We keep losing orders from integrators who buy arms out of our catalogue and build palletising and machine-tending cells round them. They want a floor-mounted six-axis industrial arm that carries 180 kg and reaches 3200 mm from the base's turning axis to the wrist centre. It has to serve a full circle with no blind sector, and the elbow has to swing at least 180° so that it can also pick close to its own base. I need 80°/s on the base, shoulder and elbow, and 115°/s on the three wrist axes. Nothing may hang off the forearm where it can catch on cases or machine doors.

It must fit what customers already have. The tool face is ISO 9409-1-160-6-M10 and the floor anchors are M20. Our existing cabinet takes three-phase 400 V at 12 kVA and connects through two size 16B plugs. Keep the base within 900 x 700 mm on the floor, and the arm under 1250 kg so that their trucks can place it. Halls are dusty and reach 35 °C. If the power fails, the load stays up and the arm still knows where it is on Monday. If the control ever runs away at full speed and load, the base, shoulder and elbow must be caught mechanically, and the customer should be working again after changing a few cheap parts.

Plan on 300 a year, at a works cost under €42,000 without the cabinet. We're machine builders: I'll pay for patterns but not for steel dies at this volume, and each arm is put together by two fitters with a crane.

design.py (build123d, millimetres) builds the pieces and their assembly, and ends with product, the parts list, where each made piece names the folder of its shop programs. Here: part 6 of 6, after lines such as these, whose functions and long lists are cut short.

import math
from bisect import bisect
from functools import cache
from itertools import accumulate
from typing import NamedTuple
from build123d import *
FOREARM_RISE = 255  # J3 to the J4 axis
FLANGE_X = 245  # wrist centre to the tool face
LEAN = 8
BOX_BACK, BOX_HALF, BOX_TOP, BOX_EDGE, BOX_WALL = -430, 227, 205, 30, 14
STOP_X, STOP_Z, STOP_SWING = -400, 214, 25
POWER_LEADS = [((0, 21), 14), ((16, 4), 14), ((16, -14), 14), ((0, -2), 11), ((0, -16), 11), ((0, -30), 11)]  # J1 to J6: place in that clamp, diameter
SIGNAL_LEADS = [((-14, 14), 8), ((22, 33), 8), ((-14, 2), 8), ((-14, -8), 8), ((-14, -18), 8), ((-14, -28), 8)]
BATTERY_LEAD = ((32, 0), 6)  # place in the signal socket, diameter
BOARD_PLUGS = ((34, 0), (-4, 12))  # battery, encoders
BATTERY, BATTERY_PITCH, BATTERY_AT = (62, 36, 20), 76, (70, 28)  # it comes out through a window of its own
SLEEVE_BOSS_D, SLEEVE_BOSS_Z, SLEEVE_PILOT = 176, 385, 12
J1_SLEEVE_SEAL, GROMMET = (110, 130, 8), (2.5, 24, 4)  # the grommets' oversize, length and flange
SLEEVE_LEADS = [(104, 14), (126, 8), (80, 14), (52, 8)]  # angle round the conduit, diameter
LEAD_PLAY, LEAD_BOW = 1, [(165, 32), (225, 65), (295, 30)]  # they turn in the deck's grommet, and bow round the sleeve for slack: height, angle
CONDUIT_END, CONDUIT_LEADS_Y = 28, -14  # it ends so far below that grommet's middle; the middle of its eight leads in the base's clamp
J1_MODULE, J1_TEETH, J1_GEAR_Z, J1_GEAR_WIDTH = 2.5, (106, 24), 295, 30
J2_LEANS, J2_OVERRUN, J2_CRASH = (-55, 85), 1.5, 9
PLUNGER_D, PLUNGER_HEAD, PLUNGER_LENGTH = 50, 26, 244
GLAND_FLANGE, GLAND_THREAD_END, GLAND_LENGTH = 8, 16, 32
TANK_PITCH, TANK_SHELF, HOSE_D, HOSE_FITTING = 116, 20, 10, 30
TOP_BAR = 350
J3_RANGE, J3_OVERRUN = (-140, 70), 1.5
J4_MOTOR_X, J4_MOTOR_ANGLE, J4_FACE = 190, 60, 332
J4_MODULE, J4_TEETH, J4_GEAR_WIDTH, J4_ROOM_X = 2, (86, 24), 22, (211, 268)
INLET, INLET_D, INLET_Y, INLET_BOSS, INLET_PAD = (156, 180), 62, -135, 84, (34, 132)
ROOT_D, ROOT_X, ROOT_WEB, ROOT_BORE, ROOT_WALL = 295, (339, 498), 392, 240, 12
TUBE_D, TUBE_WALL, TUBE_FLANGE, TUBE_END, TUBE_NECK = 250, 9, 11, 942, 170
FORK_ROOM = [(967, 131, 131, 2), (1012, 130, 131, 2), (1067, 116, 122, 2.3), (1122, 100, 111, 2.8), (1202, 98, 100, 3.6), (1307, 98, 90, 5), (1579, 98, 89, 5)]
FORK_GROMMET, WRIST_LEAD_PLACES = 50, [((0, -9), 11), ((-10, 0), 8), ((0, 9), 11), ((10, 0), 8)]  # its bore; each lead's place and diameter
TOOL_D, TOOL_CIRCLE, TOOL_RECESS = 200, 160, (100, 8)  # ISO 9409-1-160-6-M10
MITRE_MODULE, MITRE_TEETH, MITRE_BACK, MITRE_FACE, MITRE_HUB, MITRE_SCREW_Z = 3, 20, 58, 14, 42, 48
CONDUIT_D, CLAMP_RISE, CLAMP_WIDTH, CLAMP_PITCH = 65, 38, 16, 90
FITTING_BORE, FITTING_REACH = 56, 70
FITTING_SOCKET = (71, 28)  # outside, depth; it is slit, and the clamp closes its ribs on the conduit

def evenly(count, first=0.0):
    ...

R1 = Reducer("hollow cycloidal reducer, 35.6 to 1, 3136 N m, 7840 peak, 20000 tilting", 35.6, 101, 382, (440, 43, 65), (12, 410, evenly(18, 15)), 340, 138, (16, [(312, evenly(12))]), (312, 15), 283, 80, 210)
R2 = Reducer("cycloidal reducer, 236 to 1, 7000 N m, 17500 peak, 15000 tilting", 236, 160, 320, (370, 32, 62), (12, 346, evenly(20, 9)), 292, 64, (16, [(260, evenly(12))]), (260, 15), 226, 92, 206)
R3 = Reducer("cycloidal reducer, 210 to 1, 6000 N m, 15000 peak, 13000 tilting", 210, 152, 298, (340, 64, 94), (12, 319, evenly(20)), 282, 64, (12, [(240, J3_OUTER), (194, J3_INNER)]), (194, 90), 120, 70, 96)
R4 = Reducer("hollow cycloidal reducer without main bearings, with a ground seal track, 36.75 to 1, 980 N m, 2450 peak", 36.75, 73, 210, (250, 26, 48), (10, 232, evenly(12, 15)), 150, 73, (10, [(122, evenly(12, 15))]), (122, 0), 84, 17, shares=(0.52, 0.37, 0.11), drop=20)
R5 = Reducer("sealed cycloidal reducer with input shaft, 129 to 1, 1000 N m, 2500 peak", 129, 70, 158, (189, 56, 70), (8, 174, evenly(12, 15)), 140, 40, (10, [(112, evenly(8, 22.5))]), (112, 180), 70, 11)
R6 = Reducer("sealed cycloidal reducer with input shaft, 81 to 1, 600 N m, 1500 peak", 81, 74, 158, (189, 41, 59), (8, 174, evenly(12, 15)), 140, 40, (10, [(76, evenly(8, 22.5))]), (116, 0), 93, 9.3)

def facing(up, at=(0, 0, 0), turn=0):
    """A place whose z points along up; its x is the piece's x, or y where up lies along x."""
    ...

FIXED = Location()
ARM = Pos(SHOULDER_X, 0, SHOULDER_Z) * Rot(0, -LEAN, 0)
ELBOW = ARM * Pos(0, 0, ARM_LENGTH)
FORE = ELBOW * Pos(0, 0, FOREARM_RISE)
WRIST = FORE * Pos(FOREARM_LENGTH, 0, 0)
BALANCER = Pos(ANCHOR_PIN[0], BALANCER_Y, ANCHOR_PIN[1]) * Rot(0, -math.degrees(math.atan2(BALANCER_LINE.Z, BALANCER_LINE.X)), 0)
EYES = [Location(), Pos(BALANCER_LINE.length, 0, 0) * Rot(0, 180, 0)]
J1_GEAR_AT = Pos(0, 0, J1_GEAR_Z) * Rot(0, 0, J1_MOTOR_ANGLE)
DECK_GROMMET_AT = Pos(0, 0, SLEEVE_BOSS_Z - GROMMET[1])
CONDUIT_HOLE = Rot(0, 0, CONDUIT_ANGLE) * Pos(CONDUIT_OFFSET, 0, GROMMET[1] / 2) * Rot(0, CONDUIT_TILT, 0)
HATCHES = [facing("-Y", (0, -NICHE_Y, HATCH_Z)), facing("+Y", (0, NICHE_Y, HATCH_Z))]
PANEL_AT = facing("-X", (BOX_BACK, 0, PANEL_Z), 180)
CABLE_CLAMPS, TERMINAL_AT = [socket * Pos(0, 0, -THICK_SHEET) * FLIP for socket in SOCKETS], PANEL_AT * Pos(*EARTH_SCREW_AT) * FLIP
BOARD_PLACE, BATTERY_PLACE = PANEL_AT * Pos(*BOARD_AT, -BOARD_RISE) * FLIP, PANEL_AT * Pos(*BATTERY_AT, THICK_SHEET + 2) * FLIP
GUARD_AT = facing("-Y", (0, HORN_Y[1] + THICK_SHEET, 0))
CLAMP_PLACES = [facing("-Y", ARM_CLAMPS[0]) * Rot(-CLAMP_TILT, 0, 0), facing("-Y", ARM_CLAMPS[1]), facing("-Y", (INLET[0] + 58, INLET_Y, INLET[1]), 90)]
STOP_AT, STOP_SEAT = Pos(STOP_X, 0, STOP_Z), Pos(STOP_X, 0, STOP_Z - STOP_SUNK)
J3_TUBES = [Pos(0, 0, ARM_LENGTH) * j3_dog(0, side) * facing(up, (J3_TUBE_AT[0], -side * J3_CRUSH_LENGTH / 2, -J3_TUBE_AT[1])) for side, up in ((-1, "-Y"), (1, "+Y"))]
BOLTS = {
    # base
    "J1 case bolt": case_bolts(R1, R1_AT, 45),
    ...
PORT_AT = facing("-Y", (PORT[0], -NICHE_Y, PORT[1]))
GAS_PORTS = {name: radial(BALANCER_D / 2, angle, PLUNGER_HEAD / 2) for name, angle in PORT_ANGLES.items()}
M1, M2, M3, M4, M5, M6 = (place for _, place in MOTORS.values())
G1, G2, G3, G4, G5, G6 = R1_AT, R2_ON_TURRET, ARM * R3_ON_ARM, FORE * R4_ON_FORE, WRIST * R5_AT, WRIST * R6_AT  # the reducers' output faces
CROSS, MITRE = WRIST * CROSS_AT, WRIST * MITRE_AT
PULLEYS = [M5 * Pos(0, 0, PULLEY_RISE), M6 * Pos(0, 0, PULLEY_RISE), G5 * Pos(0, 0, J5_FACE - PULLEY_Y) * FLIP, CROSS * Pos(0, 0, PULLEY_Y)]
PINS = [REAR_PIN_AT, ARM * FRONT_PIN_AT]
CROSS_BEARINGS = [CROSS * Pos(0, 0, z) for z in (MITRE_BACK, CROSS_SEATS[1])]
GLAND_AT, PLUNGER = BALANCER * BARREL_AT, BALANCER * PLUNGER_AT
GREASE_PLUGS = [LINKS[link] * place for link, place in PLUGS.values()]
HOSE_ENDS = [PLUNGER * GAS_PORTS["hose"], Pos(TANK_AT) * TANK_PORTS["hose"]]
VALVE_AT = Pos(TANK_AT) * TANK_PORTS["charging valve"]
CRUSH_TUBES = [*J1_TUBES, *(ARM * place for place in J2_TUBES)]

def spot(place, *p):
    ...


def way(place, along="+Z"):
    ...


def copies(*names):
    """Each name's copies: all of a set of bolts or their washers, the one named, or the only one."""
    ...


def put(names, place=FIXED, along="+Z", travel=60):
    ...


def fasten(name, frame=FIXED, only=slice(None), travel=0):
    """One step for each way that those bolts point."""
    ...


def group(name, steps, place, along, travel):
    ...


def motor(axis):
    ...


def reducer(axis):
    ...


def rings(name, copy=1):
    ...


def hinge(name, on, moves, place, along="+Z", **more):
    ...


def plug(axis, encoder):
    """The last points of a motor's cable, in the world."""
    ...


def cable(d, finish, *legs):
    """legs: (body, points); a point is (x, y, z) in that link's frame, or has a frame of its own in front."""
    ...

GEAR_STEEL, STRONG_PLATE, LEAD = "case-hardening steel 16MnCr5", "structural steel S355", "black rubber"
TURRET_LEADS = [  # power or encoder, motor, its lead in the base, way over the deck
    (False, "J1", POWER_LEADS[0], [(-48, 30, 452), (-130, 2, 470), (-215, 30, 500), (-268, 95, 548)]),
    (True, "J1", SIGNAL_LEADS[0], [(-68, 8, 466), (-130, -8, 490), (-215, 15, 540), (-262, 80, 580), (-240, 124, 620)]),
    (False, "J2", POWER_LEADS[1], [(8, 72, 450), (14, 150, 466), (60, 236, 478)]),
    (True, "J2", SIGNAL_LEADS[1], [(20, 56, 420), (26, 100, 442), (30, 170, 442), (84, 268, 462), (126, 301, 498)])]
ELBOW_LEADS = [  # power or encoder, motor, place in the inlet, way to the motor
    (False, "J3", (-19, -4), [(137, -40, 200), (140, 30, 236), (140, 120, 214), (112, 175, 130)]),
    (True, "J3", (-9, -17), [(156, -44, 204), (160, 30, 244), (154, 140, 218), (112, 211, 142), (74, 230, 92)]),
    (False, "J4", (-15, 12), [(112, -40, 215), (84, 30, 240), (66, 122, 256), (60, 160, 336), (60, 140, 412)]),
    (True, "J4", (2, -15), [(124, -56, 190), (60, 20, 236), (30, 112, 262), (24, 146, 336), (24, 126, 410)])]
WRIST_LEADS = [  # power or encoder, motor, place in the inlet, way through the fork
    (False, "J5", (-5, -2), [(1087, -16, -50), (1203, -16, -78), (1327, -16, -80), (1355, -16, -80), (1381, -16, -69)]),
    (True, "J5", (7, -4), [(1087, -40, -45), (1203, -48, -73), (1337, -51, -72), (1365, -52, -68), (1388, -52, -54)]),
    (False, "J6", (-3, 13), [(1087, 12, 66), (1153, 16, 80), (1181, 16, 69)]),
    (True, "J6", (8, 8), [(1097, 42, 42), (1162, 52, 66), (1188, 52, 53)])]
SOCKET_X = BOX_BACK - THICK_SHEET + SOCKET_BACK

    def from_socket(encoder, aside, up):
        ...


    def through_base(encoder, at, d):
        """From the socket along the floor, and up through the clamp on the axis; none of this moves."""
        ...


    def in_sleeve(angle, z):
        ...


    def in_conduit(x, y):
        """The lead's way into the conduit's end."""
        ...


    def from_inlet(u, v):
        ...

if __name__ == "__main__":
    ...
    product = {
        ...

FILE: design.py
        "joints": [
            hinge("J1", "base", "turret", G1, range=[-180, 180]),
            hinge("J2", "turret", "lower arm", G2, range=[LEAN + lean for lean in J2_LEANS]),
            hinge("J3", "lower arm", "elbow", G3, "-Z", range=list(J3_RANGE)),
            hinge("J4", "elbow", "forearm", G4, range=[-360, 360]),
            hinge("J5", "forearm", "wrist", G5, "-Z", range=[-120, 120]),
            hinge("J6", "wrist", "flange", G6, range=[-360, 360]),
            hinge("J1 input", "turret", "J1 input", J1_GEAR_AT), hinge("J1 rotor", "turret", "J1 rotor", M1, "-Z"), hinge("J2 rotor", "turret", "J2 rotor", M2, "-Z"),
            hinge("J3 rotor", "elbow", "J3 rotor", M3, "-Z"), hinge("J4 input", "elbow", "J4 input", G4), hinge("J4 rotor", "elbow", "J4 rotor", M4),
            hinge("J5 input", "forearm", "J5 input", G5, "-Z"), hinge("J5 rotor", "forearm", "J5 rotor", M5),
            hinge("J6 input", "wrist", "J6 input", MITRE * Pos(0, 0, MITRE_BACK)), hinge("cross shaft", "wrist", "cross shaft", CROSS_BEARINGS[0]), hinge("J6 rotor", "forearm", "J6 rotor", M6),
            hinge("balancer swing", "turret", "plunger", BALANCER, "+Y"),
            hinge("stop lever", "base", "stop lever", STOP_AT, range=[-STOP_SWING, STOP_SWING]),
            {"name": "balancer stroke", "type": "slide", "on": "plunger", "moves": "barrel", "at": spot(GLAND_AT), "axis": way(GLAND_AT)},
        ],
        # J1, J2 and J3 meet their stops just past the controller's ranges; J4 to J6 are limited by the controller alone
        "stops": [{"joint": "stop lever", "at": side * STOP_SWING, "between": ["Stop lever-1", f"Crush tube-{k}"]} for k, side in ((1, -1), (2, 1))],
        "followers": [{"joint": "stop lever", "between": ["Stop lever-1", "Turret-1"], "pushed": True}],
        "loops": [{"between": ["barrel", "lower arm"], "at": spot(BALANCER * EYES[1]), "axis": [0, 1, 0]}],
        "couples": [
            {"follows": "J1 input", "drive": "J1", "ratio": R1.ratio, "between": copies("J1 reducer input", "J1 reducer carrier"), "unit": True},
            {"follows": "J1 rotor", "drive": "J1 input", "ratio": -J1_TEETH[0] / J1_TEETH[1], "between": copies("J1 pinion", "J1 centre gear")},
            {"follows": "J2 rotor", "drive": "J2", "ratio": -R2.ratio, "between": copies("J2 reducer input", "J2 reducer case"), "unit": True},
            {"follows": "J3 rotor", "drive": "J3", "ratio": -R3.ratio, "between": copies("J3 reducer input", "J3 reducer case"), "unit": True},
            {"follows": "J4 input", "drive": "J4", "ratio": R4.ratio, "between": copies("J4 reducer input", "J4 reducer carrier"), "unit": True},
            {"follows": "J4 rotor", "drive": "J4 input", "ratio": -J4_TEETH[0] / J4_TEETH[1], "between": copies("J4 pinion", "J4 centre gear")},
            {"follows": "J5 input", "drive": "J5", "ratio": R5.ratio, "between": copies("J5 reducer input", "J5 reducer carrier"), "unit": True},
            {"follows": "J5 rotor", "drive": "J5 input", "between": ["Motor pulley-1", "Wrist pulley-1"], "belt": "J5 belt-1"},
            {"follows": "J6 input", "drive": "J6", "ratio": R6.ratio, "between": copies("J6 reducer input", "J6 reducer carrier"), "unit": True},
            {"follows": "cross shaft", "drive": "J6 input", "ratio": -1, "between": ["Mitre gear-1", "Mitre gear-2"]},
            {"follows": "J6 rotor", "drive": "cross shaft", "between": ["Motor pulley-2", "Wrist pulley-2"], "belt": "J6 belt-1"},
        ],
        # rated and peak: the lesser of the reducer's rating and 0.85 x motor torque x ratio
        # Stretched out, J1's bearing is tilted by 14.3 of the 20 kN m that it bears in work, and J2's by the balancer's 11.2 of 15 at the most (a fast lean at 40 C).
        #   The controller's load model keeps within both: there it gives J1 3.5 kN m, and J2 5 kN m over its holding torque. In an emergency stop the bearings bear twice as much.
        # The wrist's belts, cross shaft and mitre gears also turn the J6 input by J5's own angle, which the controller takes off
        "drives": [{"joint": axis, "by": copies(axis + " motor stator", axis + " motor rotor"), "rated": rated, "peak": peak, "speed": speed, "brake": True, **({"with": "J5"} if axis == "J6" else {})}
                   for axis, rated, peak, speed in [("J1", 3130, 7800, 100), ("J2", 7000, 17500, 90), ("J3", 6000, 15000, 95), ("J4", 980, 2450, 130), ("J5", 1000, 2500, 130), ("J6", 600, 1500, 200)]],
        "tools": [{"on": "Tool flange-1", "at": spot(WRIST, FLANGE_X, 0, 0), "payload_kg": 180}],
        # The balancer's gas is not listed: 235 bar of nitrogen and 20 ml of sealing oil push the plunger out with 46 kN, rising to 52 kN at 85 degrees, or to 62 in a fast lean at 40 C.
        "springs": [{"copy": "Bellows-1", "from": ["plunger", spot(PLUNGER, 0, 0, PLUNGER_HEAD)], "to": ["barrel", spot(GLAND_AT, 0, 0, -GLAND_FLANGE)]}],
        # Supply: the cabinet (left out) takes 3 x 400 V, 12 kVA, and holds six servo drives on a 560 V bus, a 24 V 10 A brake supply and the two-channel stop circuit.
        #   Stop buttons on cabinet and pendant ramp the drives down, and within 0.8 s open both drive contactors and the brake supply, so the drives are cut and all six spring brakes close.
        # Power socket: drives 1 to 3 (17 to 22 A, 66 A peak) feed the J1 to J3 motors by 4 x 4 mm2, drives 4 to 6 (6 A, 18 A peak) the J4 to J6 motors by 4 x 1.5 mm2.
        #   Each power cable also has a 24 V pair from its drive's brake output (1.2 A) and an earth core. The socket's earth is wired to a screw of its own on the panel, and the base has an earth bolt.
        # Signal socket: each drive's encoder input gives 5 V, 0.2 A, and reads its absolute encoder and thermal protector by a shielded cable.
        # Battery: 3.6 V, under 1 mA, through the fuse and diodes of the battery board to the six encoders' back-up pairs at the signal socket.
        #   The board's 0.47 F capacitor keeps them for 7 minutes while the battery is changed.
        # All twelve are polyurethane robot cable, rated for a twist of 360 degrees a metre each way. They rise through the J1 sleeve untied and greased, and nothing grips them at the deck.
        "cables": [
            # The conduit hangs free from the deck to the first clamp on the arm: 1050 of it, of which a lean to 85 degrees takes 900. It passes behind J2's dog and outboard of the balancer in every lean.
            cable(CONDUIT_D, "#2a2a2c plastic",
                  ("turret", [*((DECK_GROMMET_AT * CONDUIT_HOLE, 0, 0, z) for z in (-CONDUIT_END, -GROMMET[1] / 2, GROMMET[1] / 2)),
                              (-58, -34, 460), (-122, -62, 530), (-194, -72, 548), (-236, -108, 562), (-238, -168, 582), (-184, -255, 606), (-84, -300, 650)]),
                  ("lower arm", [(-150, -311, 138), (-58, -311, 137), (-3, -291, 179), (0, -257, 231), *((ARM * CLAMP_PLACES[0], 0, y, CLAMP_RISE) for y in (-18, 18)), (-5, -212, 400), (-4, -220, 540), (0, -228, 820), (-6, -260, 1000), (-6, -260, 1036)]),
                  ("elbow", [(-2, -268, -82), (56, -306, -19), (173, -324, 30), (288, -300, 73), (342, -252, 129), (300, -194, 170), (INLET[0] + FITTING_REACH + 16, INLET_Y - CLAMP_RISE, INLET[1]), (INLET[0] + FITTING_REACH - FITTING_SOCKET[1], INLET_Y - CLAMP_RISE, INLET[1])])),
            # The balancer's hose, DN4 and 400 bar, passes under the guard
            cable(HOSE_D, LEAD, ("plunger", [(HOSE_ENDS[0], 0, 0, HOSE_FITTING), (HOSE_ENDS[0], 0, 0, HOSE_FITTING + 15)]),
                  ("turret", [(-198, -80, 470), (-206, -30, 474), (-226, 8, 482), (HOSE_ENDS[1], 0, 0, HOSE_FITTING + 10), (HOSE_ENDS[1], 0, 0, HOSE_FITTING)])),
            *[cable(d, LEAD, ("base", through_base(encoder, at, d)), ("turret", in_conduit(*at))) for encoder, leads in enumerate((POWER_LEADS, SIGNAL_LEADS)) for at, d in leads[2:]],

            *[cable(d, LEAD, ("base", through_base(encoder, *lead)),
                    ("turret", [*(in_sleeve(angle + turn, z) for z, turn in LEAD_BOW), in_sleeve(angle, SLEEVE_BOSS_Z - 30), in_sleeve(angle, SLEEVE_BOSS_Z), *path, *plug(axis, encoder)]))
              for (encoder, axis, lead, path), (angle, d) in zip(TURRET_LEADS, SLEEVE_LEADS)],
            *[cable(8 if encoder else 14 if axis == "J3" else 11, LEAD, ("elbow", [*from_inlet(*at), *path, *plug(axis, encoder)])) for encoder, axis, at, path in ELBOW_LEADS],
            *[cable(d, LEAD, ("elbow", [*from_inlet(*at), (126 + at[0], -48 + y, 222 + z), (166, y, FOREARM_RISE + z), (J4_MOTOR_X, y, FOREARM_RISE + z)]),
                    ("forearm", [(ROOT_WEB + 10, y, z), (ROOT_WEB + 50, y, z), (TUBE_END - 20, y, z), (FORK_ROOM[0][0] + 10, y, z), *path, *plug(axis, encoder)]))
              for (encoder, axis, at, path), ((y, z), d) in zip(WRIST_LEADS, WRIST_LEAD_PLACES)],
            cable(3, LEAD, ("base", [(BATTERY_PLACE, -20, 0, BATTERY[2]), (BATTERY_PLACE, -20, 0, BATTERY[2] + 12), (BATTERY_PLACE, -34, 0, 84), (BOARD_PLACE, 48, 0, 66), (BOARD_PLACE, *BOARD_PLUGS[0], 24), (BOARD_PLACE, *BOARD_PLUGS[0], 9)])),
            cable(BATTERY_LEAD[1], LEAD, ("base", [*from_socket(True, *BATTERY_LEAD[0]), (BOX_BACK + 62, 102, 64), (BOX_BACK + 90, 94, 97), (BOARD_PLACE, BOARD_PLUGS[1][0] - 2, BOARD_PLUGS[1][1], 44), (BOARD_PLACE, *BOARD_PLUGS[1], 9)])),
            cable(4, "green and yellow plastic", ("base", [(TERMINAL_AT, 16, 0, 2.8), (TERMINAL_AT, 26, 0, 3.5), (BOX_BACK + 13, -46, 99), (BOX_BACK + 29, -60, 91), (BOX_BACK + 22, -66, 76), (SOCKET_X, -66, 74)])),
        ],
        # Screws are class 12.9 (10.9 where zinc-coated) and go in with thread locker, which also seals the holes that run into a grease room.
        # Those that bear on aluminium are tightened as class 8.8, and those on the end washers to 40 N m. Faces of a grease room that have no O-ring get liquid gasket.
        # The base is held in a turn-over stand until the J1 output bolts are tight, their grease plug is in and the floor plate is on. The balancer is pinned empty with the arm upright, joined to its tank, and charged there afterwards.
        "order": [
            put("Base"), put("Crush tube-1", CRUSH_TUBES[0], travel=20), put("Crush tube-2", CRUSH_TUBES[1], travel=20), *fasten("J1 stop screw", travel=80),
            put(reducer("J1"), travel=200), *fasten("J1 case bolt"), put("J1 O-ring"), put("Dowel-1"), put("J1 centre gear"), *fasten("J1 gear bolt"), put("J1 sleeve seal"),
            put("J1 ring", travel=190), *fasten("Ring screw"), put("J1 seal", travel=100), put("Stop lever"), put("Stop screw", travel=100),
            *group("turret", [put("Turret"), put("Wear sleeve", FIXED, "-Z"), put("J1 sleeve", FIXED, "-Z", 130), *fasten("J1 sleeve screw"), put("Balancer pin-1", PINS[0]), *fasten("Rear pin screw")], FIXED, "+Z", 220), *fasten("J1 output bolt"), put("Grease plug-2", GREASE_PLUGS[1], travel=15),
            *group("floor", [put("Floor plate"), put("Axis cable clamp"), *fasten("Axis clamp screw")], FIXED, "-Z", 90), *fasten("Floor screw"), put("Deck grommet", travel=30),
            *group("J1 drive", [put(motor("J1")), put("Motor O-ring-1", M1, travel=90), put("J1 pinion", M1, travel=90), put("End washer-1", M1), *fasten("J1 pinion bolt")], M1, "-Z", 150), *fasten("J1 motor bolt"),
            *group("lower arm", [put("Lower arm"), put(reducer("J2"), G2, travel=130), *fasten("J2 case bolt", ARM), put("J2 O-ring", G2), put("Dowel-2", G2), put("Balancer pin-2", PINS[1]), *fasten("Front pin screw", ARM),
                                 put("Crush tube-3", CRUSH_TUBES[2]), put("Crush tube-4", CRUSH_TUBES[3]), *fasten("J2 stop screw", ARM, travel=80),
                                 *(put(f"J3 crush tube-{k + 1}", ARM * place) for k, place in enumerate(J3_TUBES)), *fasten("J3 stop screw with thread lock", ARM, travel=80)], G2, "-Z", 200),
            *fasten("J2 output bolt"), *group("J2 drive", [put(motor("J2")), put("Motor O-ring-2", M2, travel=90), put("J2 reducer input", M2, travel=90), *fasten("J2 input bolt")], M2, "-Z", 290), *fasten("J2 motor bolt"),
            *group("elbow", [
                put("Elbow housing"), put(reducer("J3"), G3, travel=130), *fasten("J3 case bolt", ELBOW), put("J3 O-ring", G3), put("Dowel-3", G3), put("J4 seal", G4, travel=150),
                *group("J4 gearing", [put(reducer("J4")), put("Dowel-4", G4), put("J4 centre gear", G4, "-Z"), *fasten("J4 gear bolt", ELBOW)], G4, "+Z", 130), *fasten("J4 case bolt", ELBOW), put("J4 O-ring", G4),
                # the seal's lip goes on to the reducer's output over a fitting cone
                *group("J4 sealing", [put("Seal ring"), put("J4 output seal", G4, "-Z"), {"put": ["Seal ring O-ring-1"], "in_place": "wound"}], G4, "+Z", 60), put(rings("J4 bearing"), G4), *fasten("J4 barrel bolt", ELBOW),
                *group("J4 drive", [put(motor("J4")), put("J4 motor O-ring", M4), put("J4 pinion", M4), put("J4 pinion washer", M4), *fasten("J4 pinion bolt", ELBOW)], M4, "-Z", 450), *fasten("J4 motor bolt", ELBOW),
                *group("J3 drive", [put(motor("J3")), put("Motor O-ring-3", M3, travel=90), put("J3 reducer input", M3, travel=90), *fasten("J3 input bolt", ELBOW)], M3, "-Z", 200), *fasten("J3 motor bolt", ELBOW)], G3, "-Z", 120),
            *fasten("J3 output bolt", ARM),
            put("Forearm root", G4), put("J4 bearing washer, J4 output washer", G4, travel=120), *fasten("J4 bearing bolt", FORE), *fasten("J4 output bolt", FORE),
            put("J4 sleeve", G4, travel=320), *fasten("J4 sleeve screw", FORE), put("Dowel-7", G4),
            *group("forearm", [
                put("Fork"), put("Dowel-8", G4, "-Z"), put("Extension tube", G4, "-Z"), put("Tube front washer", G4, "-Z", 380), *fasten("Tube front bolt", FORE, travel=480),
                *group("wrist", [
                    put("Wrist body"),
                    *group("mitre shaft", [put("Mitre shaft"), put(rings("Mitre bearing"), MITRE, "-Z"), put("Key-3", MITRE, "+X", 10), put("Mitre gear-2", MITRE, "-Z"), put("Mitre set screw-2", MITRE, "+Y", 15)], MITRE, "+Z", 150),
                    put("Mitre retainer", G6, travel=90), *fasten("Mitre retainer screw", WRIST), put(reducer("J6"), G6, travel=70), *fasten("J6 case bolt", WRIST), put("Nose ring", G6, travel=70), *fasten("Nose screw", WRIST),
                    put("J6 O-ring", G6), put("Dowel-6", G6), put("Tool flange", G6), *fasten("J6 output bolt", WRIST)], G6, "+Z", 220),
                *group("J5 gearing", [put(reducer("J5")), put("Dowel-5", G5), put("J5 O-ring", G5), put("Wrist pulley-1", PULLEYS[2]), put("Pulley set screw-3", PULLEYS[2], "+Y", 15)], G5, "-Z", 100),
                *fasten("J5 case bolt", FORE), *fasten("J5 output bolt", WRIST), put("Bearing retainer", CROSS),
                *group("trunnion", [
                    put("Trunnion"), put(rings("Wrist bearing"), CROSS, "-Z"), put(rings("Cross bearing"), CROSS, "-Z"), put("Cross shaft", CROSS, travel=110), put(rings("Cross bearing", 2), CROSS), put("Key-1, Key-2", CROSS, "+X", 10),
                    put("Mitre gear-1", CROSS, "-Z"), put("Mitre set screw-1", CROSS, "+Y", 15), put("Wrist pulley-2", CROSS), put("Pulley set screw-4", CROSS, "+Y", 15)], CROSS, "+Z", 130),
                *fasten("Trunnion bolt", WRIST), *fasten("Retainer screw", FORE)], G4, "+Z", 60),
            *({"put": [copy], "path": [[lift * v for v in way(FORE * s)], [60 * v for v in way(FORE * facing("+X") * Rot(0, 0, turn), "+X")]]}
              for name, lift in (("Tube root washer", 10), ("Tube root bolt", 45)) for copy, s, turn in zip(copies(name), BOLTS["Tube root bolt"].spots, evenly(12, 15))),
            {"put": ["Fork grommet-1"], "path": [[230 * v for v in way(G4)], [200 * v for v in way(M5)]]},
            *group("J5 drive", [put(motor("J5")), put("Motor plate-1", M5), *fasten("Wrist motor bolt", FORE, slice(4)), put("Motor pulley-1", M5), put("Pulley set screw-1", M5, "+Y", 15)], M5, "+Z", 215),
            *group("J6 drive", [put(motor("J6")), put("Motor plate-2", M6), *fasten("Wrist motor bolt", FORE, slice(4, 8)), put("Motor pulley-2", M6), put("Pulley set screw-2", M6, "+Y", 15)], M6, "+Z", 215),
            # each belt is laid round its motor's pulley, slid on to the wrist's, and drawn tight by turning the tensioner
            {"put": ["J5 belt-1"], "in_place": "wound"}, {"put": ["J6 belt-1"], "in_place": "wound"}, put("Tensioner-1", M5), put("Tensioner-2", M6), *fasten("Tensioner screw", FORE),
            put(", ".join(copies("Motor plate washer")[:4]), M5), put(", ".join(copies("Motor plate washer")[4:]), M6), *fasten("Motor plate bolt", FORE),
            *group("balancer", [
                put("Plunger"), *(put(name, PLUNGER * port, travel=15) for name, port in zip(("Gauge", "Hose fitting-1", "Burst plug"), GAS_PORTS.values())), put("Bellows", GLAND_AT, travel=250),
                # the U-cups and the wiper are folded into their grooves, and the O-ring and its split back-up ring stretched into theirs
                *group("gland", [put("Gland"), *({"put": [copy], "in_place": "wound"} for copy in copies("Rod seal-1", "Rod seal-2", "Wiper", "Back-up ring", "Gland O-ring"))], GLAND_AT, "+Z", 90), put("Piston", GLAND_AT),
                put("Barrel", GLAND_AT, travel=70), put("Balancer eye-1", GLAND_AT, "-Z"), put("Balancer eye-2", GLAND_AT), *fasten("Eye screw", BALANCER),
                put(rings("Eye bearing"), PINS[0]), put(rings("Eye bearing", 2), PINS[1])], PINS[0], "+Z", 90),
            put("End washer-2, End washer-3", PINS[0]), *fasten("Rear pin bolt"), *fasten("Front pin bolt", ARM), put("Eye cap-1, Eye cap-2", PINS[0]), *fasten("Cap set screw", BALANCER),
            put("Conduit guard", GUARD_AT, "+Y", 260), *fasten("Guard screw"),
            *group("tank", [put("Gas tank"), put("Charging valve", VALVE_AT, travel=15), put("Hose fitting-2", HOSE_ENDS[1], travel=15)], FIXED, "+Z", 300), *fasten("Tank bolt"),
            put("Conduit clamp-1", ARM * CLAMP_PLACES[0], travel=130), put("Conduit clamp-2", ARM, "-Y", 130), *fasten("Arm clamp screw", ARM),
            *group("inlet", [put("Conduit elbow"), put("Elbow clamp", ELBOW, "+X", 30)], ELBOW, "-Y", 80), *fasten("Elbow clamp screw", ELBOW),
            *group("panel", [put("Connector panel"), put("Power socket, Signal socket", PANEL_AT), *fasten("Socket screw"), put("Standoff-1, Standoff-2, Standoff-3, Standoff-4", BOARD_PLACE),
                             put("Battery board", BOARD_PLACE), *fasten("Board screw"), put("Battery", PANEL_AT), *fasten("Battery screw"),
                             put("Earth terminal", TERMINAL_AT), put("Earth lock washer", TERMINAL_AT), *fasten("Earth screw"), put("Power cable clamp, Signal cable clamp", TERMINAL_AT), *fasten("Cable clamp screw")], PANEL_AT, "+Z", 60), *fasten("Panel screw"), *fasten("Earth bolt"),
            *(put(f"Grease plug-{k + 1}", place, travel=15) for k, place in enumerate(GREASE_PLUGS) if k != 1), put("Port plug", PORT_AT, travel=15),
            put("Hatch-1", HATCHES[0]), put("Hatch-2", HATCHES[1]), *fasten("Hatch screw"), put("Side cover-1", FORE, "-Y"), put("Side cover-2", FORE, "+Y"), *fasten("Cover screw", FORE),
        ],
        "show": [{"move": {"J1": -35, "J2": 50, "J3": 0, "J4": 0, "J5": 48, "J6": 0}, "seconds": 1.3},
                 {"move": {"J1": -35, "J2": 10, "J3": -5, "J4": 0, "J5": 93, "J6": 90}, "seconds": 1},
                 {"move": {"J1": 75, "J2": 5, "J3": -25, "J4": 90, "J5": -45, "J6": 200}, "seconds": 1.5},
                 {"move": {"J1": 75, "J2": 62, "J3": -30, "J4": 0, "J5": 66, "J6": 0}, "seconds": 1.2},
                 {"move": {"J1": 0, "J2": 0, "J3": 0, "J4": 0, "J5": 0, "J6": 0}, "seconds": 1.3}],
        "stands": False,
        "mounted": ["Base-1"],
        "spec": {"grams": 1_100_000, "volts": 400, "watts": 12000, "mates": [["Tool flange-1", f"PCD {TOOL_CIRCLE}"]], "loads": [{"in": "Barrel-1", "bar": TOP_BAR}]},
    }
